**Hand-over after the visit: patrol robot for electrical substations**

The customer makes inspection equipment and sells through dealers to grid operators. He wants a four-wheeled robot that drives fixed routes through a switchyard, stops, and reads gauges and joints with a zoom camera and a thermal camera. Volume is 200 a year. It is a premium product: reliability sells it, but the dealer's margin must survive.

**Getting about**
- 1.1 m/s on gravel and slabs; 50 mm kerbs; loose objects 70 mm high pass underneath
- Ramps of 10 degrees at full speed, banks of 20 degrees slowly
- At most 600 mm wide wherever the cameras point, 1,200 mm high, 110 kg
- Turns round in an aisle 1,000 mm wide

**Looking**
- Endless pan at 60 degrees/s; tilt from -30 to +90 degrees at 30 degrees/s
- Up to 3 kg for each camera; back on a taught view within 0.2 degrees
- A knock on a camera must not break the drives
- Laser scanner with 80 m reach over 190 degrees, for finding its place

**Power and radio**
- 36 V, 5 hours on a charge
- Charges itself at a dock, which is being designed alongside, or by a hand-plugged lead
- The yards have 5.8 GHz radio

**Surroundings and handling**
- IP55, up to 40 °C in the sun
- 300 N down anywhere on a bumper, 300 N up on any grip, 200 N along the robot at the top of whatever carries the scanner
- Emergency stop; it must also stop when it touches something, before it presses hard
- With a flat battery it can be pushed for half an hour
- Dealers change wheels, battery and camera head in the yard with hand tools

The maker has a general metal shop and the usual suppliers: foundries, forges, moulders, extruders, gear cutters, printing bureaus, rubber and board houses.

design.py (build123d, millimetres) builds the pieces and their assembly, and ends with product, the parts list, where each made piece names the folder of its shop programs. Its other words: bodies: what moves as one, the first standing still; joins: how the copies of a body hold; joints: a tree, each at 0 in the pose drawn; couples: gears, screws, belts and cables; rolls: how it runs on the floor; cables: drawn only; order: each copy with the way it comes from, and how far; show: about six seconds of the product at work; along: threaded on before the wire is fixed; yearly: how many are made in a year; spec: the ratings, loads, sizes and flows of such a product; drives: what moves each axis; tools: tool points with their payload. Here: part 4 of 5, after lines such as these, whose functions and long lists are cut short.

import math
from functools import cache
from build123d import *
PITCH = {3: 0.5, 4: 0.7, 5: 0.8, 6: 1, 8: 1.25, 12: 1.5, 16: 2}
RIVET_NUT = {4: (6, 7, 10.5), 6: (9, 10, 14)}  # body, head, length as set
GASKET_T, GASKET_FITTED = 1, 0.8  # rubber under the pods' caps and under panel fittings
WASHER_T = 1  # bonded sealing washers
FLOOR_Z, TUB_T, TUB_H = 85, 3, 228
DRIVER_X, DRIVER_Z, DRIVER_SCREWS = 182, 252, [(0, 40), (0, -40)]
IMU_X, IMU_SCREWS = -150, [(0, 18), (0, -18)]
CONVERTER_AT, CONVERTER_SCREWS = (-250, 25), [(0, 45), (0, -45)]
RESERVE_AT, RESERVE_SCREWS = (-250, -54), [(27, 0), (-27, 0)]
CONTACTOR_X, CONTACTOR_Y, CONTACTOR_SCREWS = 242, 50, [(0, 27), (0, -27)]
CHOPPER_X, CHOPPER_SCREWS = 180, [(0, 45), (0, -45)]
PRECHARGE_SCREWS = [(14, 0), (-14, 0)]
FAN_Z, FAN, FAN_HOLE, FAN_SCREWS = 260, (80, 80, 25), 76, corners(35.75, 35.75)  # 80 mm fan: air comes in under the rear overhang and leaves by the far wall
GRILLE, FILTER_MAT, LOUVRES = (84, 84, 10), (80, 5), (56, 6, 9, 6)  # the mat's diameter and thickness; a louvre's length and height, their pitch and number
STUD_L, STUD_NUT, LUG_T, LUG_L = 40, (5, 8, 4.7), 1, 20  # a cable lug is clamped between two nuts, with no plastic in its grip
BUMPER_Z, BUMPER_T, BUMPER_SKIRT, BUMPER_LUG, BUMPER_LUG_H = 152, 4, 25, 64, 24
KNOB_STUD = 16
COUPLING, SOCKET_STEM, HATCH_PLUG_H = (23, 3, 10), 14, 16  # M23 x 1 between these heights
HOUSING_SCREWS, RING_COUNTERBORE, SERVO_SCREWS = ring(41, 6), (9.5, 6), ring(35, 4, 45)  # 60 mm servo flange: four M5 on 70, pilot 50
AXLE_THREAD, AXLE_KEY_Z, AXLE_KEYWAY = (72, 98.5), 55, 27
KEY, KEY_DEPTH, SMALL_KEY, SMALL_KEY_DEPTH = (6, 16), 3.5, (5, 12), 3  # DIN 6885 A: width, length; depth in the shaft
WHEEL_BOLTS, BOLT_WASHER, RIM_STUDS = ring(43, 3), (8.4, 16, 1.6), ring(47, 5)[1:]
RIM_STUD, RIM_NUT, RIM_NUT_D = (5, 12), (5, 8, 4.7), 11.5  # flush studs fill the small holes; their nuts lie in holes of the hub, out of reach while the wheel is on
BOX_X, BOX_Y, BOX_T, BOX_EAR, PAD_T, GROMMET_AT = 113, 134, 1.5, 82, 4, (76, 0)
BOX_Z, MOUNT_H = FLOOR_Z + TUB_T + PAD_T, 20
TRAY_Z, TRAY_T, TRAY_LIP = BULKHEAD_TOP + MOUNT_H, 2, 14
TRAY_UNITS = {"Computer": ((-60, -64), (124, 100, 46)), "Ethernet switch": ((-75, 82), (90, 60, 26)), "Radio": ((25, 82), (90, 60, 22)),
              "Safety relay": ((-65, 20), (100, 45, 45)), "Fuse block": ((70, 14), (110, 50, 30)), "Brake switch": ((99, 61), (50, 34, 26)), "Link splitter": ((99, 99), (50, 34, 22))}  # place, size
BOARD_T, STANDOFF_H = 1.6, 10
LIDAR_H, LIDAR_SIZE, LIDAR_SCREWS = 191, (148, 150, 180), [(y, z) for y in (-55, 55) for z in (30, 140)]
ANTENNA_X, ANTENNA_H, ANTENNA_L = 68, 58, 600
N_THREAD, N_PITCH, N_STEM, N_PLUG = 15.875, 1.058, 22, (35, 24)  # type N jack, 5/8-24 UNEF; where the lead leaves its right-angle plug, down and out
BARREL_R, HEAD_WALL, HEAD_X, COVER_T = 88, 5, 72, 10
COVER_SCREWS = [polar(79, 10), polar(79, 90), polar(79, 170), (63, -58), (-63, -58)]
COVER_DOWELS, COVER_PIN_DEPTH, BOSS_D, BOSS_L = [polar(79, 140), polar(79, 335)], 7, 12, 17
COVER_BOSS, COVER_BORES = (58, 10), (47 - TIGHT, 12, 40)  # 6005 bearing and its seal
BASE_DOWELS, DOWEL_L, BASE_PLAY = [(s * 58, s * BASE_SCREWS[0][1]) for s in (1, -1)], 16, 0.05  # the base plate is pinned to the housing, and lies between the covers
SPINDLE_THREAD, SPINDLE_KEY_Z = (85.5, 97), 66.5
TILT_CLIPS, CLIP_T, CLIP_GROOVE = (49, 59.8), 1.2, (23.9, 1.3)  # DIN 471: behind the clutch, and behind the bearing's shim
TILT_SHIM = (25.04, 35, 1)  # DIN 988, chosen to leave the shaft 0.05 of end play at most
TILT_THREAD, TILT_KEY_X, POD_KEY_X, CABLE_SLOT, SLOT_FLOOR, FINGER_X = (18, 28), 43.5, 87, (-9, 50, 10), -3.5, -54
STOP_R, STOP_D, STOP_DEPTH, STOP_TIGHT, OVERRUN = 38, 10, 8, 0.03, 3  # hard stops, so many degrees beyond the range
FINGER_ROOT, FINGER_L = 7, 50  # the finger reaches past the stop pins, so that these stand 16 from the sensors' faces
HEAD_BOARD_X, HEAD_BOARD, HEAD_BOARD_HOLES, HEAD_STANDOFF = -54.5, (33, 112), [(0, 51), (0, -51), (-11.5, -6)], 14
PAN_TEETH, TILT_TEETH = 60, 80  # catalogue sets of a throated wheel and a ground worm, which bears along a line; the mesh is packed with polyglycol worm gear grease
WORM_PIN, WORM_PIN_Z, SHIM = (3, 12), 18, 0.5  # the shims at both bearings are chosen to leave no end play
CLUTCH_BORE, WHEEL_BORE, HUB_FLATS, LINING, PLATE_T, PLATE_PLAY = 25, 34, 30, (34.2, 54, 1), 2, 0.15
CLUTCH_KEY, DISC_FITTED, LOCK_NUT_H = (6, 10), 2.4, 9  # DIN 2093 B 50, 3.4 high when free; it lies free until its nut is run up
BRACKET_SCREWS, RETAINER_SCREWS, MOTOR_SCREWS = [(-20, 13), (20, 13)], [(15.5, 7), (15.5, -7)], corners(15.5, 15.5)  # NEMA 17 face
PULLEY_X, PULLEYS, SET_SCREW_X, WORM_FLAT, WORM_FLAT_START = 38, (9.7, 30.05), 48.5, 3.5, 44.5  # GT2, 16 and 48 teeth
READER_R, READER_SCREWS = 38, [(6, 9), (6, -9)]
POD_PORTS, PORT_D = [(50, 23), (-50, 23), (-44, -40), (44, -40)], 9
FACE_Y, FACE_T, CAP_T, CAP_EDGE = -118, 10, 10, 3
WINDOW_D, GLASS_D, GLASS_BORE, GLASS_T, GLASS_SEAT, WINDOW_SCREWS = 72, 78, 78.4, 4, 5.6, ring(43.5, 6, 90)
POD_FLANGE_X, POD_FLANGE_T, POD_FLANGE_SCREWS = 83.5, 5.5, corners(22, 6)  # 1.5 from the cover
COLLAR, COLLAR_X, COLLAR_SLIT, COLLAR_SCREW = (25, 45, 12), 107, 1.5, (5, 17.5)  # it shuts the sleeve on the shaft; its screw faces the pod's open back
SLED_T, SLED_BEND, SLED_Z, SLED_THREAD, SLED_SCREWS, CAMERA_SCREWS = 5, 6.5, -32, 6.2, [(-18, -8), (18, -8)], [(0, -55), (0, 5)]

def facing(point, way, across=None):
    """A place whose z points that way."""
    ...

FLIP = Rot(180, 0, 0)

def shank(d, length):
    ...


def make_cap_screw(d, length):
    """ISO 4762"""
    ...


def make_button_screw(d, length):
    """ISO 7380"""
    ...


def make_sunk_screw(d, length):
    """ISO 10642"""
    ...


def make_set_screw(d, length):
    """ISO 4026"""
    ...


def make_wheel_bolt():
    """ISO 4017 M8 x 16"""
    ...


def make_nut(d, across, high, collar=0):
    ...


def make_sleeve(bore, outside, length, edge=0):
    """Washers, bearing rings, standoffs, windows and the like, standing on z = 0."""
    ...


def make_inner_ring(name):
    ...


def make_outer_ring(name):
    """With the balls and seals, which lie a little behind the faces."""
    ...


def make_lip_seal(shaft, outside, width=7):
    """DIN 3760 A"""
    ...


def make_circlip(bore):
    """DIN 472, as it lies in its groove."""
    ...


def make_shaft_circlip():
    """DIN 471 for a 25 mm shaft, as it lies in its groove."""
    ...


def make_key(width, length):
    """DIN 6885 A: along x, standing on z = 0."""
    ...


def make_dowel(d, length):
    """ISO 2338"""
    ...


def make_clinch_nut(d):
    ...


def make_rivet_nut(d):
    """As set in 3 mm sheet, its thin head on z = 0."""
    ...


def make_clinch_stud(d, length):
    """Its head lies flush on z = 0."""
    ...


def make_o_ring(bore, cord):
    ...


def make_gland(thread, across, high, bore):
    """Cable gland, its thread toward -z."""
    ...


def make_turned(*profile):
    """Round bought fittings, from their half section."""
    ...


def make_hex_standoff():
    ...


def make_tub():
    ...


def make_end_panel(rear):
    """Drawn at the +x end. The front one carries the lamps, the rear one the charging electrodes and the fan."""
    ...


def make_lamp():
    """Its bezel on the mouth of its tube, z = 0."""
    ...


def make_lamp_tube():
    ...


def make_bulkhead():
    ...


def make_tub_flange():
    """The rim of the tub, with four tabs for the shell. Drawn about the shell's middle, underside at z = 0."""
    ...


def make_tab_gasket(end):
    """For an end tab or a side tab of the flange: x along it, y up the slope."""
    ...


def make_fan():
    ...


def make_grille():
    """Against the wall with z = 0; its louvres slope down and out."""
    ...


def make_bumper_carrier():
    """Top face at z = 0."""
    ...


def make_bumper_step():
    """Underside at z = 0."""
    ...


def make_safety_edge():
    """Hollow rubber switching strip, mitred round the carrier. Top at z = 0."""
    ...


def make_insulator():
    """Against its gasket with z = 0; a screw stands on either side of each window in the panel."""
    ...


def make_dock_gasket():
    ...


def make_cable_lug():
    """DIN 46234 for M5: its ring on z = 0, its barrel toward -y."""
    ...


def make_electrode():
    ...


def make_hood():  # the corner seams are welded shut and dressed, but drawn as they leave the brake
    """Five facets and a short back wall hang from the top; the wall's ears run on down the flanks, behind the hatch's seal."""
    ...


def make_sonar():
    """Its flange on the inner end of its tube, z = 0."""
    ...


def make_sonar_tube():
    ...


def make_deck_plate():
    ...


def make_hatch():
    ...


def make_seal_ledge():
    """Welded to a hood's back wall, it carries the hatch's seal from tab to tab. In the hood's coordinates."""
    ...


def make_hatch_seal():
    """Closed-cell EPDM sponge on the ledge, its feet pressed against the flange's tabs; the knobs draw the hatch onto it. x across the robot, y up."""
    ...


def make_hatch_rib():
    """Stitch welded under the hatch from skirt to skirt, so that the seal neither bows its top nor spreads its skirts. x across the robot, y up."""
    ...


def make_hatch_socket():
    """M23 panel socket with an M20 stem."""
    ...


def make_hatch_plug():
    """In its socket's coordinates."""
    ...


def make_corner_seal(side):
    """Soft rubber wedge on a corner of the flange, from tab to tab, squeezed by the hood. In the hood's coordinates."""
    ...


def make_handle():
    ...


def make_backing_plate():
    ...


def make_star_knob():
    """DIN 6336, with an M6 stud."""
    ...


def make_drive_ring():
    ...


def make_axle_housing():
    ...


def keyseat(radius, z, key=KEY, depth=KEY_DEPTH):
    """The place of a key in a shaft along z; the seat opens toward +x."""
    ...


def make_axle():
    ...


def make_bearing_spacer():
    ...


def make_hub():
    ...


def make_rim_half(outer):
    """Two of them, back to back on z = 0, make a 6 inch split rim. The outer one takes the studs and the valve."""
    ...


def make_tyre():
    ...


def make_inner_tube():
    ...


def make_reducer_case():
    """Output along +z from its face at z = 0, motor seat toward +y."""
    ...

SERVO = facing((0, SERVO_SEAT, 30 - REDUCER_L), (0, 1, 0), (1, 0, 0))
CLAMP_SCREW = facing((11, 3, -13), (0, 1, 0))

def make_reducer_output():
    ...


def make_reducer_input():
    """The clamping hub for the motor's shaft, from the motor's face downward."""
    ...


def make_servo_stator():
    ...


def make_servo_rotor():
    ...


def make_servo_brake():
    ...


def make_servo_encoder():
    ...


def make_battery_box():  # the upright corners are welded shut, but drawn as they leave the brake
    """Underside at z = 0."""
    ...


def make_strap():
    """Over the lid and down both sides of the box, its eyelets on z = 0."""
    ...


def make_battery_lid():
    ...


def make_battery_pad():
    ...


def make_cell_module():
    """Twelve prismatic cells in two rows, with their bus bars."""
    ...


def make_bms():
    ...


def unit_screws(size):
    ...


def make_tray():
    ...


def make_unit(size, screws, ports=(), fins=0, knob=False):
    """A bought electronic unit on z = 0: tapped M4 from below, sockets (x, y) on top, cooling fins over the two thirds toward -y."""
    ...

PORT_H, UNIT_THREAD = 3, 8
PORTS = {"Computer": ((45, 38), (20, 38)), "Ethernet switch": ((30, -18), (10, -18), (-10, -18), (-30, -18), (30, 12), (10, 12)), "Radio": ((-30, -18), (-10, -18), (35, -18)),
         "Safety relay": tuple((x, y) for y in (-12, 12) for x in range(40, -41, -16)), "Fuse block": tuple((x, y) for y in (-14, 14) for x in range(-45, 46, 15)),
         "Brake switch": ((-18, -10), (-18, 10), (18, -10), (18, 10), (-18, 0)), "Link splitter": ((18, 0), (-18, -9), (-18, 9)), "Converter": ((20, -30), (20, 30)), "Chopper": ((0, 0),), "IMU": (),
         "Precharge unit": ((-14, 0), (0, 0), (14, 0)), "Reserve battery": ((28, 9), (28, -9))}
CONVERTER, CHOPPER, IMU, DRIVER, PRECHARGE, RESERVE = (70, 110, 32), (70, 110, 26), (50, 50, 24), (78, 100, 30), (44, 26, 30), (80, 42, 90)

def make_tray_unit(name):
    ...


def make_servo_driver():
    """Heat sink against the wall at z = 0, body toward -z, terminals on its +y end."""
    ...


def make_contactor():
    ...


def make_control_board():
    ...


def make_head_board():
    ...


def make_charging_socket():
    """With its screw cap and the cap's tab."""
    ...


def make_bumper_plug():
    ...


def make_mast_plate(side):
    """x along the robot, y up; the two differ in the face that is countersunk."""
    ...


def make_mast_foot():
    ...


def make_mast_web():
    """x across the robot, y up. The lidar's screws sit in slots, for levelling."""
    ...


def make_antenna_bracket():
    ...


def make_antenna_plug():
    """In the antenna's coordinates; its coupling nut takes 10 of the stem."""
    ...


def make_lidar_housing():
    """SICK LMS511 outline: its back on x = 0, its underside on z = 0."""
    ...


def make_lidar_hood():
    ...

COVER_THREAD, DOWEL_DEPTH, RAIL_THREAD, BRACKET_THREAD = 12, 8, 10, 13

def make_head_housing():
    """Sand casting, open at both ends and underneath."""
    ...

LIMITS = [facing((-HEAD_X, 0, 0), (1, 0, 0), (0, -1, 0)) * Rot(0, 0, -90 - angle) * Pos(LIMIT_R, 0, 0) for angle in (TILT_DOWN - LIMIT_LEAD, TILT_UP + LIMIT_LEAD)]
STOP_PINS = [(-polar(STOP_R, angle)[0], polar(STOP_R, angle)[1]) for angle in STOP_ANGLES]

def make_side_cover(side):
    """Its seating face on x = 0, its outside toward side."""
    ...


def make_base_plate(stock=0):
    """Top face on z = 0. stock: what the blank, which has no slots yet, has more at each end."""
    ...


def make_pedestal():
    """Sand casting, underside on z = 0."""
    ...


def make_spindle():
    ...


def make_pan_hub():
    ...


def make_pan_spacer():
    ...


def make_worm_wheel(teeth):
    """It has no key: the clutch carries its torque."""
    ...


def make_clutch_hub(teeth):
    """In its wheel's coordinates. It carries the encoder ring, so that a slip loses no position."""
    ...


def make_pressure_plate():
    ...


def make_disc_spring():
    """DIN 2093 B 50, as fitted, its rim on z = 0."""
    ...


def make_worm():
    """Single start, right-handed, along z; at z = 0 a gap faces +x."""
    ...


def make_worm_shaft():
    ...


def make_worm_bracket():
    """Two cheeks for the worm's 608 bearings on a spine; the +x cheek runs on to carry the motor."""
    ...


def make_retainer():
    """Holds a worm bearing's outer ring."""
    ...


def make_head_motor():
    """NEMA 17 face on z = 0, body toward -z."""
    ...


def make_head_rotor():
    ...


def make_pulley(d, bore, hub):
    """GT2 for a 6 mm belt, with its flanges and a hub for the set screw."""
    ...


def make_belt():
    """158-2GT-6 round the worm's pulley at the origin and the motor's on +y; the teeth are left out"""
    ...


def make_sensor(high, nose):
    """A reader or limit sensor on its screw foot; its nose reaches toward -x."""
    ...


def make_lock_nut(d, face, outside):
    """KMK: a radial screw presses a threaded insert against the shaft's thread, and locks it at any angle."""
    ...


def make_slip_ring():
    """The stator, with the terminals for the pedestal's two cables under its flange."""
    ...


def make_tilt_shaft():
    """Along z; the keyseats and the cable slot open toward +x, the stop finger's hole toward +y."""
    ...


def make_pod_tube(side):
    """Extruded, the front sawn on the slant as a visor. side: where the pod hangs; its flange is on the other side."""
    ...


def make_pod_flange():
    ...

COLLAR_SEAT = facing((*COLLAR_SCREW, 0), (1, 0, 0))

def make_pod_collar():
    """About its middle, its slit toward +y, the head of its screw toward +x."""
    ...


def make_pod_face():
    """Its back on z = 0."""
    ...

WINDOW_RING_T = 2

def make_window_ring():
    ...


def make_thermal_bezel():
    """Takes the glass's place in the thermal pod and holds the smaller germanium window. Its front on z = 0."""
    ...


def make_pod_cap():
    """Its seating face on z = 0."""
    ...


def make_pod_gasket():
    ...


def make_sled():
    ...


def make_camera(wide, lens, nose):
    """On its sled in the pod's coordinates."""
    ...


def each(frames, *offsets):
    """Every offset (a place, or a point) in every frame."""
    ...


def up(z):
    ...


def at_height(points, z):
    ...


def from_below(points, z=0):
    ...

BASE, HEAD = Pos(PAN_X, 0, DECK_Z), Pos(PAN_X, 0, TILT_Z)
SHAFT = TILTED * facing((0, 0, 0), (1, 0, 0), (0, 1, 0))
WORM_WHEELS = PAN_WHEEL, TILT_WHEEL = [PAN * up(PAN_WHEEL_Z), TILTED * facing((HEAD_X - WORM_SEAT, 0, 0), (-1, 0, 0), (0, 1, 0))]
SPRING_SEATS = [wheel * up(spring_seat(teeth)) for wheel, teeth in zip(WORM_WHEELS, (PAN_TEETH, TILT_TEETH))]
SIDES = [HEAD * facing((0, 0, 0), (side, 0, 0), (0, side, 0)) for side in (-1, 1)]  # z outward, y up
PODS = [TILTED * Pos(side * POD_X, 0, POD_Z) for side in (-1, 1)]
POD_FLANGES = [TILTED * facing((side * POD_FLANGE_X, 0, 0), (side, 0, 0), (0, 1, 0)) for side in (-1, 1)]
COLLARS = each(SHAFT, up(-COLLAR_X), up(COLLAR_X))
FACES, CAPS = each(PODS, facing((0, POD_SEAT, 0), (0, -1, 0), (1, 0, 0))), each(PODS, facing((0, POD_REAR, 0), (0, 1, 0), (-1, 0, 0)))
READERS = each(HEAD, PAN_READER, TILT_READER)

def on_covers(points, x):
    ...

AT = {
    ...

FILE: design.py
    "Encoder reader": READERS, "Limit sensor": each(HEAD, *LIMITS), "Sensor screw": each([*READERS, *each(HEAD, *LIMITS)], *at_height(READER_SCREWS, 3)),
    # housing and tilt
    "Head housing": [HEAD], "Left cover": [HEAD * Pos(-HEAD_X, 0)], "Right cover": [HEAD * Pos(HEAD_X, 0)],
    "Cover screw": on_covers(COVER_SCREWS, HEAD_X + COVER_T - 4), "Cover dowel": on_covers(COVER_DOWELS, HEAD_X - DOWEL_DEPTH),
    "Stop pin": each(HEAD, *[facing((-HEAD_X - STOP_DEPTH, y, z), (1, 0, 0)) for y, z in STOP_PINS]), "Stop finger": [SHAFT * facing((0, FINGER_ROOT, FINGER_X), (0, 1, 0))],
    "Tilt bearing outer": each(SIDES, up(HEAD_X - COVER_BOSS[1])), "Tilt bearing inner": each(SIDES, up(HEAD_X - COVER_BOSS[1])), "Tilt seal": each(SIDES, up(HEAD_X + COVER_T - 7.5)),
    "Tilt shaft": [SHAFT], "Tilt wheel": [TILT_WHEEL], "Tilt nut": [SPRING_SEATS[1] * up(DISC_FITTED)],
    "Tilt circlip": each(SHAFT, *map(up, TILT_CLIPS)), "Tilt shim": [SHAFT * up(TILT_CLIPS[1] + CLIP_T)], "Pod key": each(SHAFT, *[keyseat(11, s * POD_KEY_X, SMALL_KEY, SMALL_KEY_DEPTH) for s in (-1, 1)]),
    # pods
    "Visible pod": PODS[:1], "Thermal pod": PODS[1:], "Pod flange": POD_FLANGES, "Pod flange screw": each(POD_FLANGES, *from_below(POD_FLANGE_SCREWS)),
    "Pod collar": COLLARS, "Collar screw": each(COLLARS, COLLAR_SEAT), "Pod face": FACES, "Pod cap": CAPS, "Pod gasket": each(CAPS, up(-GASKET_T)),
    "Pod screw": [at for face, cap in zip(FACES, CAPS) for at in (*each(face, *at_height(POD_PORTS, FACE_T)), *each(cap, *at_height(POD_PORTS, CAP_T)))],
    "Window seal": each(FACES, up((GLASS_T + GLASS_SEAT) / 2)), "Window": FACES[:1], "Thermal bezel": [FACES[1] * up(GLASS_T) * FLIP], "Thermal window": FACES[1:],
    "Window ring": each(FACES, up(-WINDOW_RING_T)), "Window screw": each(FACES, *from_below(WINDOW_SCREWS, -WINDOW_RING_T)),
    "Sled": PODS, "Sled screw": each(CAPS, *from_below(SLED_SCREWS, -SLED_T)), "Zoom camera": PODS[:1], "Thermal camera": PODS[1:],
    "Camera screw": each(PODS, *from_below(CAMERA_SCREWS, SLED_Z - SLED_T)),
}


def placed(name, piece):
    return [at * piece for at in AT[name]]


if __name__ == "__main__":
    assembly = Compound(children=[
        *placed("Tub", make_tub()),  # Tub
        *placed("Front panel", make_end_panel(False)),  # Front panel
        *placed("Rear panel", make_end_panel(True)),  # Rear panel
        *placed("Bulkhead", make_bulkhead()),  # Bulkhead
        *placed("Tub flange", make_tub_flange()),  # Tub flange
        *placed("Lamp tube", make_lamp_tube()),  # Lamp tube
        *placed("Lamp", make_lamp()),  # Lamp
        *placed("Shelf nut", make_clinch_nut(5)),  # Shelf nut
        *placed("Bumper nut", make_clinch_nut(6)),  # Bumper nut
        *placed("Hood nut", make_rivet_nut(4)),  # Hood nut
        *placed("Knob nut", make_rivet_nut(6)),  # Knob nut
        *placed("End gasket", make_tab_gasket(True)),  # End gasket
        *placed("Side gasket", make_tab_gasket(False)),  # Side gasket
        *placed("Bumper carrier", make_bumper_carrier()),  # Bumper carrier
        *placed("Bumper step", make_bumper_step()),  # Bumper step
        *placed("Safety edge", make_safety_edge()),  # Safety edge
        *placed("Bumper screw", make_button_screw(6, 12)),  # Bumper screw
        *placed("Step screw", make_button_screw(5, 16)),  # Step screw
        *placed("Cable bush", make_turned((2.5, -1.5), (7, -1.5), (7, 0), (5, 0), (5, BUMPER_T), (2.5, BUMPER_T))),  # Cable bush
        *placed("Dock gasket", make_dock_gasket()),  # Dock gasket
        *placed("Insulator", make_insulator()),  # Insulator
        *placed("Electrode", make_electrode()),  # Electrode
        *placed("Electrode stud", make_turned(*shank(5, STUD_L), (2.5, 0), (0, 0))),  # Electrode stud
        *placed("Stud nut", make_nut(*STUD_NUT)),  # Stud nut
        *placed("Cable lug", make_cable_lug()),  # Cable lug
        *placed("Insulator screw", make_sunk_screw(5, 25)),  # Insulator screw
        *placed("Dock nut", make_clinch_nut(5)),  # Dock nut
        *placed("Charging socket", make_charging_socket()),  # Charging socket
        *placed("Socket nut", make_nut(30, 36, 5)),  # Socket nut
        *placed("Filter grille", make_grille()),  # Filter grille
        *placed("Filter mat", make_sleeve(0, *FILTER_MAT)),  # Filter mat
        *placed("Fan", make_fan()),  # Fan
        *placed("Fan screw", make_cap_screw(4, 35)),  # Fan screw
        *placed("Grille screw", make_button_screw(4, 10)),  # Grille screw

        *placed("Bumper plug", make_bumper_plug()),  # Bumper plug
        *placed("Small gland", make_gland(12, 15, 22, 6.5)),  # Small gland
        *placed("Gland nut M12", make_nut(12, 15, 3)),  # Gland nut M12
        *placed("Panel nut M16", make_nut(16, 19, 3)),  # Panel nut M16
        *placed("Panel seal 12", make_sleeve(12, 15, GASKET_T)),  # Panel seal 12
        *placed("Panel seal 16", make_sleeve(16, 20, GASKET_T)),  # Panel seal 16
        *placed("Panel seal 20", make_sleeve(20, 24, GASKET_T)),  # Panel seal 20
        *placed("Panel seal 22", make_sleeve(22, 28, GASKET_T)),  # Panel seal 22
        *placed("Panel seal 30", make_sleeve(30, 42, GASKET_T)),  # Panel seal 30
        *placed("Drive ring", make_drive_ring()),  # Drive ring
        *placed("Ring screw", make_cap_screw(5, 16)),  # Ring screw
        *placed("Reducer case", make_reducer_case()),  # Reducer case
        *placed("Reducer output", make_reducer_output()),  # Reducer output
        *placed("Reducer input", make_reducer_input()),  # Reducer input
        *placed("Clamp screw", make_cap_screw(4, 12)),  # Clamp screw
        *placed("Servo stator", make_servo_stator()),  # Servo stator
        *placed("Servo rotor", make_servo_rotor()),  # Servo rotor
        *placed("Servo brake", make_servo_brake()),  # Servo brake
        *placed("Servo encoder", make_servo_encoder()),  # Servo encoder
        *placed("Servo screw", make_cap_screw(5, 16)),  # Servo screw
        *placed("Axle housing", make_axle_housing()),  # Axle housing
        *placed("Housing screw", make_cap_screw(6, 20)),  # Housing screw
        *placed("Axle bearing outer", make_outer_ring("6205")),  # Axle bearing outer
        *placed("Axle bearing inner", make_inner_ring("6205")),  # Axle bearing inner
        *placed("Bearing spacer", make_bearing_spacer()),  # Bearing spacer
        *placed("Axle circlip", make_circlip(52)),  # Axle circlip
        *placed("Axle seal", make_lip_seal(32, 52)),  # Axle seal
        *placed("Axle", make_axle()),  # Axle
        *placed("Key", make_key(*KEY)),  # Key
        *placed("Hub", make_hub()),  # Hub
        *placed("Axle washer", make_sleeve(17, 30, 3)),  # Axle washer
        *placed("Axle nut", make_nut(16, 24, 14.8, 4.8)),  # Axle nut
        *placed("Rim half", make_rim_half(True)),  # Rim half
        *placed("Inner rim half", make_rim_half(False)),  # Inner rim half
        *placed("Rim stud", make_clinch_stud(*RIM_STUD)),  # Rim stud
        *placed("Rim nut", make_nut(*RIM_NUT)),  # Rim nut
        *placed("Tyre", make_tyre()),  # Tyre
        *placed("Inner tube", make_inner_tube()),  # Inner tube
        *placed("Wheel washer", make_sleeve(*BOLT_WASHER)),  # Wheel washer
        *placed("Wheel bolt", make_wheel_bolt()),  # Wheel bolt
        *placed("Servo driver", make_servo_driver()),  # Servo driver
        *placed("Driver screw", make_button_screw(4, 10)),  # Driver screw
        *placed("Sealing washer M4", make_sleeve(4.2, 8, WASHER_T)),  # Sealing washer M4
        *placed("Sealing washer M5", make_sleeve(5.2, 10, WASHER_T)),  # Sealing washer M5
        *placed("IMU", make_unit(IMU, tuple(IMU_SCREWS))),  # IMU
        *placed("Converter", make_unit(CONVERTER, tuple(CONVERTER_SCREWS), PORTS["Converter"])),  # Converter
        *placed("Contactor", make_contactor()),  # Contactor
        *placed("Chopper", make_unit(CHOPPER, tuple(CHOPPER_SCREWS), PORTS["Chopper"])),  # Chopper
        *placed("Precharge unit", make_unit(PRECHARGE, tuple(PRECHARGE_SCREWS), PORTS["Precharge unit"])),  # Precharge unit
        *placed("Reserve battery", make_unit(RESERVE, tuple(RESERVE_SCREWS), PORTS["Reserve battery"])),  # Reserve battery
        *placed("Floor screw", make_button_screw(4, 10)),  # Floor screw
        *placed("Battery pad", make_battery_pad()),  # Battery pad
        *placed("Battery box", make_battery_box()),  # Battery box
        *placed("Cell module", make_cell_module()),  # Cell module
        *placed("BMS", make_bms()),  # BMS
        *placed("Battery lid", make_battery_lid()),  # Battery lid
        *placed("Grommet", make_turned((11.5, -2), (17, -2), (17, 0), (14, 0), (14, BOX_T), (17, BOX_T), (17, BOX_T + 2), (11.5, BOX_T + 2))),  # Grommet
        *placed("Box screw", make_cap_screw(5, 10)),  # Box screw
        *placed("Strap", make_strap()),  # Strap
        *placed("Strap nut", make_clinch_nut(5)),  # Strap nut
        *placed("Strap washer", make_sleeve(5.3, 10, WASHER_T)),  # Strap washer
        *placed("Strap screw", make_button_screw(5, 8)),  # Strap screw
        *placed("Rubber mount", make_turned(*shank(5, 8), (2.5, 0), (7.5, 0), (7.5, MOUNT_H), (2.5, MOUNT_H), (2.5, MOUNT_H - 8), (0, MOUNT_H - 8))),  # Rubber mount
        *placed("Tray", make_tray()),  # Tray
        *placed("Tray screw", make_button_screw(5, 8)),  # Tray screw
        *placed("Computer", make_tray_unit("Computer")),  # Computer
        *placed("Ethernet switch", make_tray_unit("Ethernet switch")),  # Ethernet switch
        *placed("Radio", make_tray_unit("Radio")),  # Radio
        *placed("Safety relay", make_tray_unit("Safety relay")),  # Safety relay
        *placed("Fuse block", make_tray_unit("Fuse block")),  # Fuse block
        *placed("Brake switch", make_tray_unit("Brake switch")),  # Brake switch
        *placed("Link splitter", make_tray_unit("Link splitter")),  # Link splitter
        *placed("Unit screw", make_button_screw(4, 8)),  # Unit screw
        *placed("Standoff", make_sleeve(3, 4.2, STANDOFF_H + TRAY_T)),  # Standoff
        *placed("Control board", make_control_board()),  # Control board
        *placed("Board screw", make_button_screw(3, 6)),  # Board screw
        *placed("Hood", make_hood()),  # Hood
        *placed("Sonar tube", make_sonar_tube()),  # Sonar tube
        *placed("Sonar", make_sonar()),  # Sonar
        *placed("Hood screw", make_button_screw(4, 16)),  # Hood screw
        *placed("Deck nut", make_clinch_nut(8)),  # Deck nut
        *placed("Deck plate", make_deck_plate()),  # Deck plate
        *placed("Deck bolt", make_cap_screw(8, 25)),  # Deck bolt
        *placed("Handle", make_handle()),  # Handle
        *placed("Backing plate", make_backing_plate()),  # Backing plate
        *placed("Handle screw", make_button_screw(5, 12)),  # Handle screw
        *placed("Status light", make_turned((0, -14), (6, -14), (6, 0), (7.5, 0), (7.5, 1.5), (5, 3), (0, 3.5))),  # Status light
        *placed("Light nut", make_nut(12, 14, 2.5)),  # Light nut
        *placed("Vent patch", make_sleeve(0, 10, 0.3)),  # Vent patch
        *placed("Left corner seal", make_corner_seal(1)),  # Left corner seal
        *placed("Right corner seal", make_corner_seal(-1)),  # Right corner seal
        *placed("Seal ledge", make_seal_ledge()),  # Seal ledge
        *placed("Hatch seal", make_hatch_seal()),  # Hatch seal
        *placed("Hatch", make_hatch()),  # Hatch
        *placed("Hatch rib", make_hatch_rib()),  # Hatch rib
        *placed("Star knob", make_star_knob()),  # Star knob
        *placed("Stop button", make_turned((0, -36), (10.5, -36), (10.5, -12), (11, -12), (11, 0), (14, 0), (14, 4), (10, 6), (10, 11), (15, 13), (15, 21), (13, 25), (7, 27.5), (0, 28))),  # Stop button
        *placed("Stop button nut", make_nut(22, 26, 4)),  # Stop button nut
        *placed("Push button", make_turned((0, -22), (8, -22), (8, 0), (10, 0), (10, 1.5), (7, 2.5), (0, 2.5))),  # Push button
        *placed("Head socket", make_hatch_socket()),  # Head socket
        *placed("Mast socket", make_hatch_socket()),  # Mast socket
        *placed("Head plug", make_hatch_plug()),  # Head plug
        *placed("Mast plug", make_hatch_plug()),  # Mast plug
        *placed("Gland nut M20", make_nut(20, 24, 3.5)),  # Gland nut M20
        *placed("Mast foot", make_mast_foot()),  # Mast foot
        *placed("Left mast plate", make_mast_plate(-1)),  # Left mast plate
        *placed("Right mast plate", make_mast_plate(1)),  # Right mast plate
        *placed("Mast web", make_mast_web()),  # Mast web
        *placed("Mast screw", make_sunk_screw(4, 16)),  # Mast screw
        *placed("Lidar housing", make_lidar_housing()),  # Lidar housing
        *placed("Lidar hood", make_lidar_hood()),  # Lidar hood
        *placed("Lidar screw", make_cap_screw(6, 16)),  # Lidar screw
        *placed("Antenna bracket", make_antenna_bracket()),  # Antenna bracket
        *placed("Antenna", make_turned((0, -N_STEM), (N_THREAD / 2, -N_STEM), (N_THREAD / 2, 0), (14, 0), (14, 50), (9, 62), (9, ANTENNA_L - 4), (6, ANTENNA_L), (0, ANTENNA_L))),  # Antenna
        *placed("Antenna nut", make_nut(N_THREAD, 19, 3)),  # Antenna nut
        *placed("Antenna plug", make_antenna_plug()),  # Antenna plug
        *placed("Antenna screw", make_cap_screw(5, 14)),  # Antenna screw
        *placed("Pedestal", make_pedestal()),  # Pedestal
        *placed("Spindle", make_spindle()),  # Spindle
        *placed("Spindle screw", make_cap_screw(5, 16)),  # Spindle screw
        *placed("Slip ring", make_slip_ring()),  # Slip ring
        *placed("Slip ring rotor", make_turned((0, 0.05), (6, 0.05), (6, 22), (4, 22), (4, 35), (0, 35))),  # Slip ring rotor
        *placed("Slip ring screw", make_cap_screw(3, 8)),  # Slip ring screw
        *placed("Pan hub", make_pan_hub()),  # Pan hub
        *placed("Pan bearing outer", make_outer_ring("6007")),  # Pan bearing outer
        *placed("Pan bearing inner", make_inner_ring("6007")),  # Pan bearing inner
        *placed("Pan spacer", make_pan_spacer()),  # Pan spacer
        *placed("Pan circlip", make_circlip(62)),  # Pan circlip
        *placed("Pan seal", make_lip_seal(42, 62)),  # Pan seal
        *placed("Pan wheel", make_worm_wheel(PAN_TEETH)),  # Pan wheel
        *placed("Tilt nut", make_lock_nut(30, 38, 45)),  # Tilt nut
        *placed("Pan nut", make_lock_nut(25, 32, 38)),  # Pan nut
        *placed("Clutch hub", make_clutch_hub(PAN_TEETH)),  # Clutch hub
        *placed("Tilt clutch hub", make_clutch_hub(TILT_TEETH)),  # Tilt clutch hub
        *placed("Clutch lining", make_sleeve(*LINING)),  # Clutch lining
        *placed("Pressure plate", make_pressure_plate()),  # Pressure plate
        *placed("Clutch key", make_key(*CLUTCH_KEY)),  # Clutch key
        *placed("Disc spring", make_disc_spring()),  # Disc spring
        *placed("Base dowel", make_dowel(4, DOWEL_L)),  # Base dowel
        *placed("Encoder ring", make_sleeve(42.06, 54, 5)),  # Encoder ring
        *placed("Base plate", make_base_plate()),  # Base plate
        *placed("Pan hub screw", make_cap_screw(4, 14)),  # Pan hub screw
        *placed("Base screw", make_cap_screw(4, 16)),  # Base screw
        *placed("Head standoff", make_hex_standoff()),  # Head standoff
        *placed("Head board", make_head_board()),  # Head board
        *placed("Worm bracket", make_worm_bracket()),  # Worm bracket
        *placed("Worm", make_worm()),  # Worm
        *placed("Worm shaft", make_worm_shaft()),  # Worm shaft
        *placed("Worm pin", make_sleeve(1.8, *WORM_PIN)),  # Worm pin
        *placed("Worm bearing outer", make_outer_ring("608")),  # Worm bearing outer
        *placed("Worm bearing inner", make_inner_ring("608")),  # Worm bearing inner
        *placed("Shim", make_sleeve(8.04, 14, SHIM)),  # Shim
        *placed("Retainer", make_retainer()),  # Retainer
        *placed("Retainer screw", make_button_screw(3, 6)),  # Retainer screw
        *placed("Head motor", make_head_motor()),  # Head motor
        *placed("Head rotor", make_head_rotor()),  # Head rotor
        *placed("Motor screw", make_cap_screw(3, 8)),  # Motor screw
        *placed("Motor pulley", make_pulley(PULLEYS[0], 5.02, 14)),  # Motor pulley
        *placed("Worm pulley", make_pulley(PULLEYS[1], 8.02, 17)),  # Worm pulley
        *placed("Belt", make_belt()),  # Belt
        *placed("Pulley screw", make_set_screw(3, 5)),  # Pulley screw
        *placed("Bracket screw", make_cap_screw(5, 16)),  # Bracket screw
        *placed("Bracket dowel", make_dowel(4, DOWEL_L)),  # Bracket dowel
        *placed("Encoder reader", make_sensor(33, 10)),  # Encoder reader
        *placed("Limit sensor", make_sensor(24, 0)),  # Limit sensor
        *placed("Sensor screw", make_cap_screw(3, 8)),  # Sensor screw
        *placed("Head housing", make_head_housing()),  # Head housing
        *placed("Left cover", make_side_cover(-1)),  # Left cover
        *placed("Right cover", make_side_cover(1)),  # Right cover
        *placed("Cover screw", make_cap_screw(4, 16)),  # Cover screw
        *placed("Cover dowel", make_dowel(4, 14)),  # Cover dowel
        *placed("Stop pin", make_dowel(STOP_D, 32)),  # Stop pin
        *placed("Stop finger", make_dowel(STOP_D, FINGER_L)),  # Stop finger
        *placed("Tilt circlip", make_shaft_circlip()),  # Tilt circlip
        *placed("Tilt shim", make_sleeve(*TILT_SHIM)),  # Tilt shim
        *placed("Tilt bearing outer", make_outer_ring("6005")),  # Tilt bearing outer
        *placed("Tilt bearing inner", make_inner_ring("6005")),  # Tilt bearing inner
        *placed("Tilt seal", make_lip_seal(30, 40)),  # Tilt seal
        *placed("Tilt shaft", make_tilt_shaft()),  # Tilt shaft
        *placed("Tilt wheel", make_worm_wheel(TILT_TEETH)),  # Tilt wheel
        *placed("Pod key", make_key(*SMALL_KEY)),  # Pod key
        *placed("Visible pod", make_pod_tube(-1)),  # Visible pod
        *placed("Thermal pod", make_pod_tube(1)),  # Thermal pod
        *placed("Pod flange", make_pod_flange()),  # Pod flange
        *placed("Pod flange screw", make_sunk_screw(4, 12)),  # Pod flange screw
        *placed("Pod collar", make_pod_collar()),  # Pod collar
        *placed("Collar screw", make_cap_screw(5, 16)),  # Collar screw
        *placed("Pod face", make_pod_face()),  # Pod face
        *placed("Pod cap", make_pod_cap()),  # Pod cap
        *placed("Pod gasket", make_pod_gasket()),  # Pod gasket
        *placed("Pod screw", make_sunk_screw(4, 20)),  # Pod screw
        *placed("Window seal", make_o_ring(74, 2)),  # Window seal
        *placed("Window", make_sleeve(0, GLASS_D, GLASS_T)),  # Window
        *placed("Thermal bezel", make_thermal_bezel()),  # Thermal bezel
        *placed("Thermal window", make_sleeve(0, 46, 2)),  # Thermal window
        *placed("Window ring", make_window_ring()),  # Window ring
        *placed("Window screw", make_button_screw(3, 6)),  # Window screw
        *placed("Sled", make_sled()),  # Sled
        *placed("Sled screw", make_cap_screw(4, 10)),  # Sled screw
        *placed("Zoom camera", make_camera(54, 52, 32)),  # Zoom camera
        *placed("Thermal camera", make_camera(60, 56, 32)),  # Thermal camera
        *placed("Camera screw", make_button_screw(4, 10)),  # Camera screw
    ])


# ======== The product

SHEET, BAR, PROFILE, CASTING = "aluminium 5052-H32", "aluminium 6061-T6", "aluminium 6063-T6", "aluminium A356"
SHAFT_STEEL, BRONZE, ACETAL = "alloy steel 42CrMo4", "phosphor bronze", "acetal (POM)"
BLACK, GRAPHITE, DARK, GREY = "#141416 paint", "#303236 paint", "#2b272b paint", "#9a9da0 paint"
BLUE, WHITE, RIM_WHITE, BRIGHT = "#2f62a4 paint", "#e9ebe7 paint", "#e6ecf4 paint", "aluminium"
STEEL, YELLOW, PLASTIC, RUBBER = "stainless steel", "#a89a6c paint", "black plastic", "black rubber"
REDUCER = "right-angle planetary reducer, size 60, 40:1, 45 Nm peak"
SERVO_MOTOR = "servo motor 36 V 200 W 3000 rpm, 60 flange, with 0.8 Nm spring brake for 24 V and 2500-line encoder"
HEAD_SERVO = "DC servo motor 24 V 40 W 3000 rpm with encoder, NEMA 17 face"
BATTERY = "LiFePO4 battery module 36 V 50 Ah with BMS protection and thermistors"
SCANNER = "outdoor 2D lidar, 190 degrees, 80 m, 24 V 22 W"
SLIP_RING = "capsule slip ring 22 mm, 18 ways: 3 x 10 A, RS-485 and two channels of 100 Mbit Ethernet"


def made(folder, material, finish, threads=()):
    return {"folder": folder, "material": material, "finish": finish, **({"threads": threads} if threads else {})}


def standard(name, finish=None):
    return {"bought": name, **({"finish": finish} if finish else {})}


def unit(name, finish, grams, threads=(), **more):
    return {"bought": name, "finish": finish, "grams": grams, **({"threads": threads} if threads else {}), **more}


def point(place, x=0, y=0, z=0):
    return [round(v, 3) for v in (place * Pos(x, y, z)).position]


def way(place, x=0, y=0, z=1):
    return [round(v, 6) for v in ((place * Pos(x, y, z)).position - place.position).normalized()]


def thread(d, start, end, male=False, pitch=None):
    return {"male": male, "d": d, "pitch": pitch or PITCH[d], "from": list(start), "to": list(end)}


def stem(d, length, pitch=None):
    return thread(d, (0, 0, 0), (0, 0, -length), True, pitch)


def tapped(d, places, depth):
    return [thread(d, point(at), point(at, z=-depth)) for at in places]


def underneath(points, z=0):
    return tapped(4, from_below(points, z), UNIT_THREAD)


def rivet_nut(d, grams):
    return unit(f"blind rivet nut M{d}, stainless, thin head, knurled, grip 2 to 4", STEEL, grams, [thread(d, (0, 0, -TUB_T - 1.5), (0, 0, -RIVET_NUT[d][2]))], set=True)


def hatch_socket(contacts):
    return unit(f"circular panel socket M23, {contacts}, IP67", STEEL, 35, [stem(20, SOCKET_STEM, 1.5), thread(COUPLING[0], *[(0, 0, z) for z in COUPLING[1:]], True, 1)])


def hatch_plug(contacts):
    return unit(f"keyed circular plug M23, {contacts}, IP67", STEEL, 30, [thread(COUPLING[0], *[(0, 0, z) for z in COUPLING[1:]], pitch=1)])


HEAD_CONTACTS, MAST_CONTACTS = "3 power contacts of 10 A and 10 shielded data contacts", "2 power, 4 shielded data and 1 coaxial 6 GHz contact"
PIECES = {
    "Tub": made("tub", SHEET, BLACK),
    "Front panel": made("front_panel", SHEET, BLACK),
    "Rear panel": made("rear_panel", SHEET, BLACK),
    "Bulkhead": made("bulkhead", SHEET, BLACK),
    "Tub flange": made("tub_flange", SHEET, BLACK),
    "Lamp tube": made("lamp_tube", PROFILE, BLACK),
    "Lamp": unit("LED lamp 24 V 5 W, IP67", "#d8dadc plastic", 45),
    "Shelf nut": standard("CLINCH M5"),
    "Bumper nut": standard("CLINCH M6"),
    "Hood nut": rivet_nut(4, 1.5),
    "Knob nut": rivet_nut(6, 4),
    "End gasket": made("end_gasket", "rubber EPDM", RUBBER),
    "Side gasket": made("side_gasket", "rubber EPDM", RUBBER),
    "Bumper carrier": made("bumper_carrier", "mild steel S235", GRAPHITE),
    "Bumper step": made("bumper_step", ACETAL, "#303236 plastic"),
    "Safety edge": unit("pressure-sensitive safety edge 24 x 22, EPDM, 8k2, switches at 3 mm, 13 mm of overtravel", RUBBER, 210, material="rubber EPDM"),
    "Bumper screw": standard("ISO7380 M6x12"),
    "Step screw": standard("ISO7380 M5x16"),
    "Cable bush": unit("rubber cable bush 5 x 10", RUBBER, 1, material="rubber EPDM"),
    "Dock gasket": made("dock_gasket", "rubber EPDM", RUBBER),
    "Insulator": made("insulator", "phenolic laminate", PLASTIC),
    "Electrode": made("electrode", "copper", "nickel"),
    "Electrode stud": unit("brass stud M5 x 40", "brass", 6, [stem(5, STUD_L)]),
    "Stud nut": standard("ISO4032 M5", "brass"),
    "Cable lug": unit("crimp ring lug DIN 46234, M5, 4 mm2", "nickel", 2, material="copper"),
    "Insulator screw": standard("ISO10642 M5x25"),
    "Dock nut": standard("CLINCH M5"),
    "Charging socket": unit("charging socket 2-pole 48 V 20 A with cap, IP67", "#55585c plastic", 60, [stem(30, 12, 1.5)]),
    "Socket nut": unit("panel nut M30x1.5", PLASTIC, 6, [thread(30, (0, 0, 0), (0, 0, 5), pitch=1.5)]),
    "Filter grille": unit("louvred filter grille for an 80 mm fan, IP55 with its mat", PLASTIC, 35, tapped(4, from_below(FAN_SCREWS), UNIT_THREAD)),
    "Filter mat": unit("water-repellent open-cell filter mat 80 x 5", GREY, 2, material="foam"),
    "Fan": unit("axial fan 80 x 80 x 25, 24 V 4 W, 80 m3/h, IP55", PLASTIC, 90),
    "Fan screw": standard("ISO4762 M4x35"),
    "Grille screw": standard("ISO7380 M4x10"),
    "Bumper plug": unit("panel connector M16 with its plug, 4-pole, IP67", PLASTIC, 35, [stem(16, 10, 1)]),
    "Small gland": standard("GLAND M12", STEEL),
    "Gland nut M12": unit("panel nut M12x1.5", STEEL, 2, [thread(12, (0, 0, 0), (0, 0, 3), pitch=1.5)]),
    "Panel nut M16": unit("panel nut M16x1", STEEL, 3, [thread(16, (0, 0, 0), (0, 0, 3), pitch=1)]),
    "Panel seal 12": unit("flat rubber seal 12 x 15 x 1", RUBBER, 0.1, material="rubber EPDM"),
    "Panel seal 16": unit("flat rubber seal 16 x 20 x 1", RUBBER, 0.1, material="rubber EPDM"),
    "Panel seal 20": unit("flat rubber seal 20 x 24 x 1", RUBBER, 0.2, material="rubber EPDM"),
    "Panel seal 22": unit("flat rubber seal 22 x 28 x 1", RUBBER, 0.3, material="rubber EPDM"),
    "Panel seal 30": unit("flat rubber seal 30 x 42 x 1", RUBBER, 0.9, material="rubber EPDM"),
    "Drive ring": made("drive_ring", BAR, BRIGHT),
    "Ring screw": standard("ISO4762 M5x16"),
    "Reducer case": unit(REDUCER, "aluminium", 1550, [*tapped(5, at_height(SERVO_SCREWS, 0), 10), *tapped(5, each(SERVO, *SERVO_SCREWS), 12)]),
    "Reducer output": unit(REDUCER, STEEL, 300),
    "Reducer input": unit(REDUCER, STEEL, 100, tapped(4, [CLAMP_SCREW * up(-3.75)], 9)),
    "Clamp screw": standard("ISO4762 M4x12"),
    "Servo stator": unit(SERVO_MOTOR, BLACK, 750),
    "Servo rotor": unit(SERVO_MOTOR, STEEL, 300),
    "Servo brake": unit(SERVO_MOTOR, GRAPHITE, 380),
    "Servo encoder": unit(SERVO_MOTOR, PLASTIC, 70),
    "Servo screw": standard("ISO4762 M5x16"),
    "Axle housing": made("axle_housing", BAR, DARK),
    "Housing screw": standard("ISO4762 M6x20"),
    "Axle bearing outer": standard("BEARING 6205"),
    "Axle bearing inner": standard("BEARING 6205"),
    "Bearing spacer": made("bearing_spacer", "steel C45", "blackened steel"),
    "Axle circlip": unit("circlip DIN 472 52x2", "blackened steel", 8, material="spring steel", flexible=True),
    "Axle seal": unit("lip seal DIN 3760 32x52x7", RUBBER, 12, material="rubber NBR"),
    "Axle": made("axle", SHAFT_STEEL, "zinc steel", [thread(16, (0, 0, AXLE_THREAD[0]), (0, 0, AXLE_THREAD[1]), True)]),
    "Key": unit("parallel key DIN 6885 A 6x6x16", STEEL, 4),
    "Hub": made("hub", "steel C45", "blackened steel"),
    "Axle washer": standard("ISO7089 M16", YELLOW),
    "Axle nut": standard("ISO7040 M16", YELLOW),
    "Rim half": made("rim_half", "mild steel S235", RIM_WHITE),
    "Inner rim half": made("inner_rim_half", "mild steel S235", RIM_WHITE),
    "Rim stud": standard("STUD M5x12", BLACK),
    "Rim nut": standard("ISO4032 M5"),
    "Tyre": unit("ribbed pneumatic tyre 300 x 90 for a 6 inch rim", RUBBER, 1400, material="rubber NR"),
    "Inner tube": unit("butyl inner tube 300 x 90 with valve", RUBBER, 240, material="rubber"),
    "Wheel washer": standard("ISO7089 M8", YELLOW),
    "Wheel bolt": standard("ISO4017 M8x16", YELLOW),
    "Servo driver": unit("servo driver 24-60 V, 10 A, 20 A peak, CANopen, 24 V logic supply, inputs for quick stop, either direction's inhibit and safe torque off", GRAPHITE, 320, tapped(4, at_height(DRIVER_SCREWS, 0), UNIT_THREAD)),
    "Driver screw": standard("ISO7380 M4x10", DARK),
    "Sealing washer M4": unit("bonded sealing washer M4, steel with an NBR lip", DARK, 0.3),
    "Sealing washer M5": unit("bonded sealing washer M5, steel with an NBR lip", STEEL, 0.4),
    "IMU": unit("inertial unit 5 V, RS-232", "#c8641e paint", 90, underneath(IMU_SCREWS)),
    "Converter": unit("DC-DC converter 30-60 V to 24 V 15 A", "aluminium", 420, underneath(CONVERTER_SCREWS)),
    "Contactor": unit("DC contactor 100 A with mirror contact, coil 24 V", PLASTIC, 200, underneath(CONTACTOR_SCREWS)),
    "Chopper": unit("braking chopper with resistor, on at 48 V, 200 W on a metal wall, 1 kW peak", "aluminium", 380, underneath(CHOPPER_SCREWS)),
    "Precharge unit": unit("precharge relay 60 V 5 A with 22 ohm 25 W resistor, coil 24 V", "aluminium", 60, underneath(PRECHARGE_SCREWS)),
    "Reserve battery": unit("LiFePO4 buffer battery 24 V 1.5 Ah with charger, BMS protection, thermistor and 2 A fuse", "#3a6ea5 plastic", 420, underneath(RESERVE_SCREWS)),
    "Floor screw": standard("ISO7380 M4x10"),
    "Battery pad": made("battery_pad", "rubber EPDM", RUBBER),
    "Battery box": made("battery_box", "steel DC01", GREY),
    "Cell module": unit(BATTERY, "#3a6ea5 plastic", 16200),
    "BMS": unit(BATTERY, "aluminium", 350),
    "Battery lid": made("battery_lid", "steel DC01", GREY),
    "Grommet": unit("rubber grommet 23 x 28", RUBBER, 3, material="rubber EPDM"),
    "Box screw": standard("ISO4762 M5x10"),
    "Strap": unit("carrying strap, polyester webbing 25 x 1.5 with eyelets, 50 kg", PLASTIC, 14),
    "Strap nut": standard("CLINCH M5"),
    "Strap washer": standard("ISO7089 M5"),
    "Strap screw": standard("ISO7380 M5x8"),
    "Rubber mount": unit("anti-vibration mount 15 x 20, M5 male-female", RUBBER, 10, [stem(5, 8), *tapped(5, [up(MOUNT_H)], 8)]),
    "Tray": made("tray", SHEET, BRIGHT),
    "Tray screw": standard("ISO7380 M5x8"),
    "Computer": unit("fanless computer 12 V 25 W", GRAPHITE, 850, underneath(unit_screws(TRAY_UNITS["Computer"][1]))),
    "Ethernet switch": unit("5-port Ethernet switch 12 V 3 W", "#27465f paint", 220, underneath(unit_screws(TRAY_UNITS["Ethernet switch"][1]))),
    "Radio": unit("5.8 GHz wireless bridge 12 V 6 W", GREY, 200, underneath(unit_screws(TRAY_UNITS["Radio"][1]))),
    "Safety relay": unit("configurable two-channel safety relay 24 V: stop, feedback and two 8k2 edge inputs, instant and delayed 8 A contacts, three signal contacts", "#e0b400 plastic", 300,
                         underneath(unit_screws(TRAY_UNITS["Safety relay"][1]))),
    "Fuse block": unit("fuse and distribution block 58 V, 60 A main fuse, 10 branch fuses", PLASTIC, 240, underneath(unit_screws(TRAY_UNITS["Fuse block"][1]))),
    "Brake switch": unit("enclosed three-pole changeover switch 24 V 5 A", GREY, 60, underneath(unit_screws(TRAY_UNITS["Brake switch"][1]))),
    "Link splitter": unit("passive Ethernet splitter, four pairs to two 100 Mbit ports", GREY, 30, underneath(unit_screws(TRAY_UNITS["Link splitter"][1]))),
    "Unit screw": standard("ISO7380 M4x8"),
    "Standoff": standard("STANDOFF M3x12"),
    "Control board": made("control_board", "FR4", "green"),
    "Board screw": standard("ISO7380 M3x6"),
    "Hood": made("hood", SHEET, BLUE),
    "Sonar tube": made("sonar_tube", PROFILE, BLUE),
    "Sonar": unit("ultrasonic ranger 12 V 0.2 W, 40 degree beam, RS-485, IP67", PLASTIC, 22),
    "Hood screw": standard("ISO7380 M4x16"),
    "Deck nut": unit("self-clinching nut M8", STEEL, 4, [thread(8, (0, 0, 5.5), (0, 0, -0.9))]),
    "Deck plate": made("deck_plate", BAR, BRIGHT),
    "Deck bolt": standard("ISO4762 M8x25"),
    "Handle": made("handle", "stainless steel 304", "chrome"),
    "Backing plate": made("backing_plate", SHEET, "aluminium"),
    "Handle screw": standard("ISO7380 M5x12"),
    "Status light": unit("panel indicator LED 12 V 20 mA, M12, IP67", PLASTIC, 8, [stem(12, 14, 1)]),
    "Light nut": unit("panel nut M12x1", STEEL, 1, [thread(12, (0, 0, 0), (0, 0, 2.5), pitch=1)]),
    "Vent patch": unit("self-adhesive ePTFE vent membrane 10, IP67", PLASTIC, 0.1),
    "Left corner seal": unit("self-adhesive EPDM wedge profile 16 x 10, 30 Shore A, mitred", RUBBER, 30, material="rubber EPDM"),
    "Right corner seal": unit("self-adhesive EPDM wedge profile 16 x 10, 30 Shore A, mitred", RUBBER, 30, material="rubber EPDM"),
    "Seal ledge": made("seal_ledge", SHEET, BLUE),
    "Hatch seal": made("hatch_seal", "foam", RUBBER),
    "Hatch": made("hatch", SHEET, BLUE),
    "Hatch rib": made("hatch_rib", SHEET, BLUE),
    "Star knob": unit("star knob DIN 6336 30, M6x16", PLASTIC, 15, [stem(6, KNOB_STUD)]),
    "Stop button": unit("emergency stop button 22 mm, 2 NC, IP65", "#c8283c plastic", 45, [stem(22, 12, 1)]),
    "Stop button nut": unit("panel nut M22x1", PLASTIC, 3, [thread(22, (0, 0, 0), (0, 0, 4), pitch=1)]),
    "Push button": unit("push button 16 mm, IP67", PLASTIC, 14, [stem(16, 12, 1)]),
    "Head socket": hatch_socket(HEAD_CONTACTS),
    "Mast socket": hatch_socket(MAST_CONTACTS),
    "Head plug": hatch_plug(HEAD_CONTACTS),
    "Mast plug": hatch_plug(MAST_CONTACTS),
    "Gland nut M20": unit("panel nut M20x1.5", STEEL, 5, [thread(20, (0, 0, 0), (0, 0, 3.5), pitch=1.5)]),
    "Mast foot": made("mast_foot", BAR, DARK),
    "Left mast plate": made("left_mast_plate", BAR, DARK),
    "Right mast plate": made("right_mast_plate", BAR, DARK),
    "Mast web": made("mast_web", BAR, DARK),
    "Mast screw": standard("ISO10642 M4x16", DARK),
    "Lidar housing": unit(SCANNER, "#dfe2df paint", 3400, tapped(6, [facing((0, y, z), (-1, 0, 0)) for y, z in LIDAR_SCREWS], 10)),
    "Lidar hood": unit(SCANNER, "#101014 plastic", 300),
    "Lidar screw": standard("ISO4762 M6x16"),
    "Antenna bracket": made("antenna_bracket", PROFILE, DARK),
    "Antenna": unit("glass-fibre rod antenna 5.8 GHz, N bulkhead jack 5/8-24 UNEF", "#f2f4f6 plastic", 260, [stem(N_THREAD, N_STEM, N_PITCH)]),
    "Antenna nut": unit("panel nut 5/8-24 UNEF", STEEL, 3, [thread(N_THREAD, (0, 0, 0), (0, 0, 3), pitch=N_PITCH)]),
    "Antenna plug": unit("right-angle N crimp plug, IP67", "nickel", 45, [thread(N_THREAD, (0, 0, 10 - N_STEM), (0, 0, -N_STEM), pitch=N_PITCH)]),
    "Antenna screw": standard("ISO4762 M5x14"),
    "Pedestal": made("pedestal", CASTING, WHITE),
    "Spindle": made("spindle", SHAFT_STEEL, "zinc steel", [thread(25, (0, 0, SPINDLE_THREAD[0]), (0, 0, SPINDLE_THREAD[1]), True, 1.5)]),
    "Spindle screw": standard("ISO4762 M5x16"),
    "Slip ring": unit(SLIP_RING, PLASTIC, 45),
    "Slip ring rotor": unit(SLIP_RING, "brass", 10),
    "Slip ring screw": standard("ISO4762 M3x8"),
    "Pan hub": made("pan_hub", BAR, BRIGHT),
    "Pan bearing outer": unit("ball bearing 6007-2RS 35x62x14", STEEL, 110),
    "Pan bearing inner": unit("ball bearing 6007-2RS 35x62x14", STEEL, 45),
    "Pan spacer": made("pan_spacer", "steel C45", "blackened steel"),
    "Pan circlip": unit("circlip DIN 472 62x2", "blackened steel", 11, material="spring steel", flexible=True),
    "Pan seal": unit("lip seal DIN 3760 42x62x7", RUBBER, 15, material="rubber NBR"),
    "Pan wheel": unit("throated worm wheel, module 1, 60 teeth, for one start, CuSn12, bore 34", "bronze", 170, material=BRONZE),
    "Tilt nut": unit("lock nut with locking screw KMK 6, M30x1.5", STEEL, 55, [thread(30, (0, 0, 0), (0, 0, LOCK_NUT_H), pitch=1.5)]),
    "Pan nut": unit("lock nut with locking screw KMK 5, M25x1.5", STEEL, 38, [thread(25, (0, 0, 0), (0, 0, LOCK_NUT_H), pitch=1.5)]),
    "Clutch hub": made("clutch_hub", "steel C45", "blackened steel"),
    "Tilt clutch hub": made("tilt_clutch_hub", "steel C45", "blackened steel"),
    "Clutch lining": unit("sintered friction ring 54 x 34 x 1 for running in oil or grease, friction 0.10", "bronze", 8, material="sintered bronze"),
    "Pressure plate": made("pressure_plate", "spring steel", "steel"),
    "Clutch key": unit("parallel key DIN 6885 A 6x6x10", STEEL, 2),
    "Disc spring": unit("disc spring DIN 2093 B 50 x 25.4 x 2, 3.4 high when free", "blackened steel", 23, material="spring steel"),
    "Base dowel": standard("ISO2338 4x16"),
    "Encoder ring": unit("magnetic encoder ring 42 x 54", "#3c3c3c plastic", 25),
    "Base plate": made("base_plate", BAR, WHITE),
    "Pan hub screw": standard("ISO4762 M4x14"),
    "Base screw": standard("ISO4762 M4x16"),
    "Head standoff": unit("hexagon standoff M3 x 14, male-female", "brass", 3, [stem(3, 6), *tapped(3, [up(HEAD_STANDOFF)], 7)]),
    "Head board": made("head_board", "FR4", "green"),
    "Worm bracket": made("worm_bracket", BAR, "aluminium"),
    "Worm": unit("ground worm, module 1, one start, 42CrMo4 hardened to 52 HRC, bore 8 H7, matched with its wheel", "steel", 33, material=SHAFT_STEEL),
    "Worm shaft": made("worm_shaft", SHAFT_STEEL, "steel"),
    "Worm pin": unit("spring pin ISO 8752 3x12", "blackened steel", 0.4, material="spring steel"),
    "Worm bearing outer": standard("BEARING 608"),
    "Worm bearing inner": standard("BEARING 608"),
    "Shim": unit("shim ring DIN 988 8x14x0.5", "steel", 0.4),
    "Retainer": made("retainer", "spring steel", "steel"),
    "Retainer screw": standard("ISO7380 M3x6"),

    "Head motor": unit(HEAD_SERVO, BLACK, 290, tapped(3, at_height(MOTOR_SCREWS, 0), 6)),
    "Head rotor": unit(HEAD_SERVO, STEEL, 80),
    "Motor screw": standard("ISO4762 M3x8"),
    "Motor pulley": unit("timing pulley GT2, 16 teeth, bore 5", "aluminium", 4, tapped(3, [facing((7, 0, SET_SCREW_X - PULLEY_X), (1, 0, 0))], 4.5)),
    "Worm pulley": unit("timing pulley GT2, 48 teeth, bore 8", "aluminium", 18, tapped(3, [facing((8.5, 0, SET_SCREW_X - PULLEY_X), (1, 0, 0))], 4.5)),
    "Belt": unit("timing belt 158-2GT-6", RUBBER, 2, material="rubber CR"),
    "Pulley screw": standard("ISO4026 M3x5"),
    "Bracket screw": standard("ISO4762 M5x16"),
    "Bracket dowel": standard("ISO2338 4x16"),
    "Encoder reader": unit("absolute encoder read head, 14 bit, 3.3 V, SSI", PLASTIC, 15),
    "Limit sensor": unit("inductive limit sensor 12 V, NPN, 4 mm", "#e0b400 plastic", 8),
    "Sensor screw": standard("ISO4762 M3x8"),
    "Head housing": made("head_housing", CASTING, WHITE),
    "Left cover": made("left_cover", BAR, WHITE),
    "Right cover": made("right_cover", BAR, WHITE),
    "Cover screw": standard("ISO4762 M4x16"),
    "Cover dowel": standard("ISO2338 4x14"),
    "Stop pin": standard("ISO2338 10x32"),
    "Stop finger": standard("ISO2338 10x50"),
    "Tilt circlip": unit("circlip DIN 471 25x1.2", "blackened steel", 2, material="spring steel", flexible=True),
    "Tilt shim": unit("shim ring DIN 988 25x35x1", "steel", 3.7),
    "Tilt bearing outer": standard("BEARING 6005"),
    "Tilt bearing inner": standard("BEARING 6005"),
    "Tilt seal": unit("lip seal DIN 3760 30x40x7", RUBBER, 8, material="rubber NBR"),
    "Tilt shaft": made("tilt_shaft", SHAFT_STEEL, "blackened steel", [thread(30, (0, 0, TILT_THREAD[0]), (0, 0, TILT_THREAD[1]), True, 1.5)]),
    "Tilt wheel": unit("throated worm wheel, module 1, 80 teeth, for one start, CuSn12, recessed web, bore 34", "bronze", 280, material=BRONZE),
    "Pod key": unit("parallel key DIN 6885 A 5x5x12", STEEL, 2),
    "Visible pod": made("visible_pod", PROFILE, WHITE),
    "Thermal pod": made("thermal_pod", PROFILE, WHITE),
    "Pod flange": made("pod_flange", BAR, BRIGHT),
    "Pod flange screw": standard("ISO10642 M4x12"),
    "Pod collar": unit("slit clamp collar 25 x 45 x 12, M5", "blackened steel", 95, tapped(5, [COLLAR_SEAT * up(-COLLAR_SCREW[0] - COLLAR_SLIT / 2)], 12), material="steel C45"),
    "Collar screw": standard("ISO4762 M5x16"),
    "Pod face": made("pod_face", BAR, WHITE),
    "Pod cap": made("pod_cap", BAR, WHITE),
    "Pod gasket": made("pod_gasket", "rubber EPDM", RUBBER),
    "Pod screw": standard("ISO10642 M4x20"),
    "Window seal": standard("ORING 74x2"),
    "Window": unit("coated glass window 78 x 4", "#1b2227 plastic", 48, material="glass"),
    "Thermal bezel": made("thermal_bezel", BAR, DARK),
    "Thermal window": unit("germanium window 46 x 2", "#2a2840 plastic", 18, material="glass"),
    "Window ring": made("window_ring", SHEET, DARK),
    "Window screw": standard("ISO7380 M3x6"),
    "Sled": made("sled", SHEET, DARK),
    "Sled screw": standard("ISO4762 M4x10"),
    "Zoom camera": unit("block camera 1080p, 30x zoom, 12 V 5 W", PLASTIC, 380, underneath(CAMERA_SCREWS, SLED_Z)),
    "Thermal camera": unit("thermal camera with autofocus, 12 V 4 W", GRAPHITE, 520, underneath(CAMERA_SCREWS, SLED_Z)),
    "Camera screw": standard("ISO7380 M4x10"),
}


def copies(*names, part=0, of=1):
    """All copies of these pieces, or one of so many equal shares of each."""
    return [f"{name}-{k + 1}" for name in names for n in [len(AT[name]) // of] for k in range(part * n, (part + 1) * n)]


def numbered(name, *numbers):
    return [f"{name}-{k}" for k in numbers]


def place_of(copy):
    name, _, number = copy.rpartition("-")
    return AT[name][int(number) - 1]


def joined(kind, pieces, hosts):
    """Joins each piece to its host; the hosts share the pieces equally, in order."""
    return [[piece, hosts[k * len(hosts) // len(pieces)], kind] for k, piece in enumerate(pieces)]
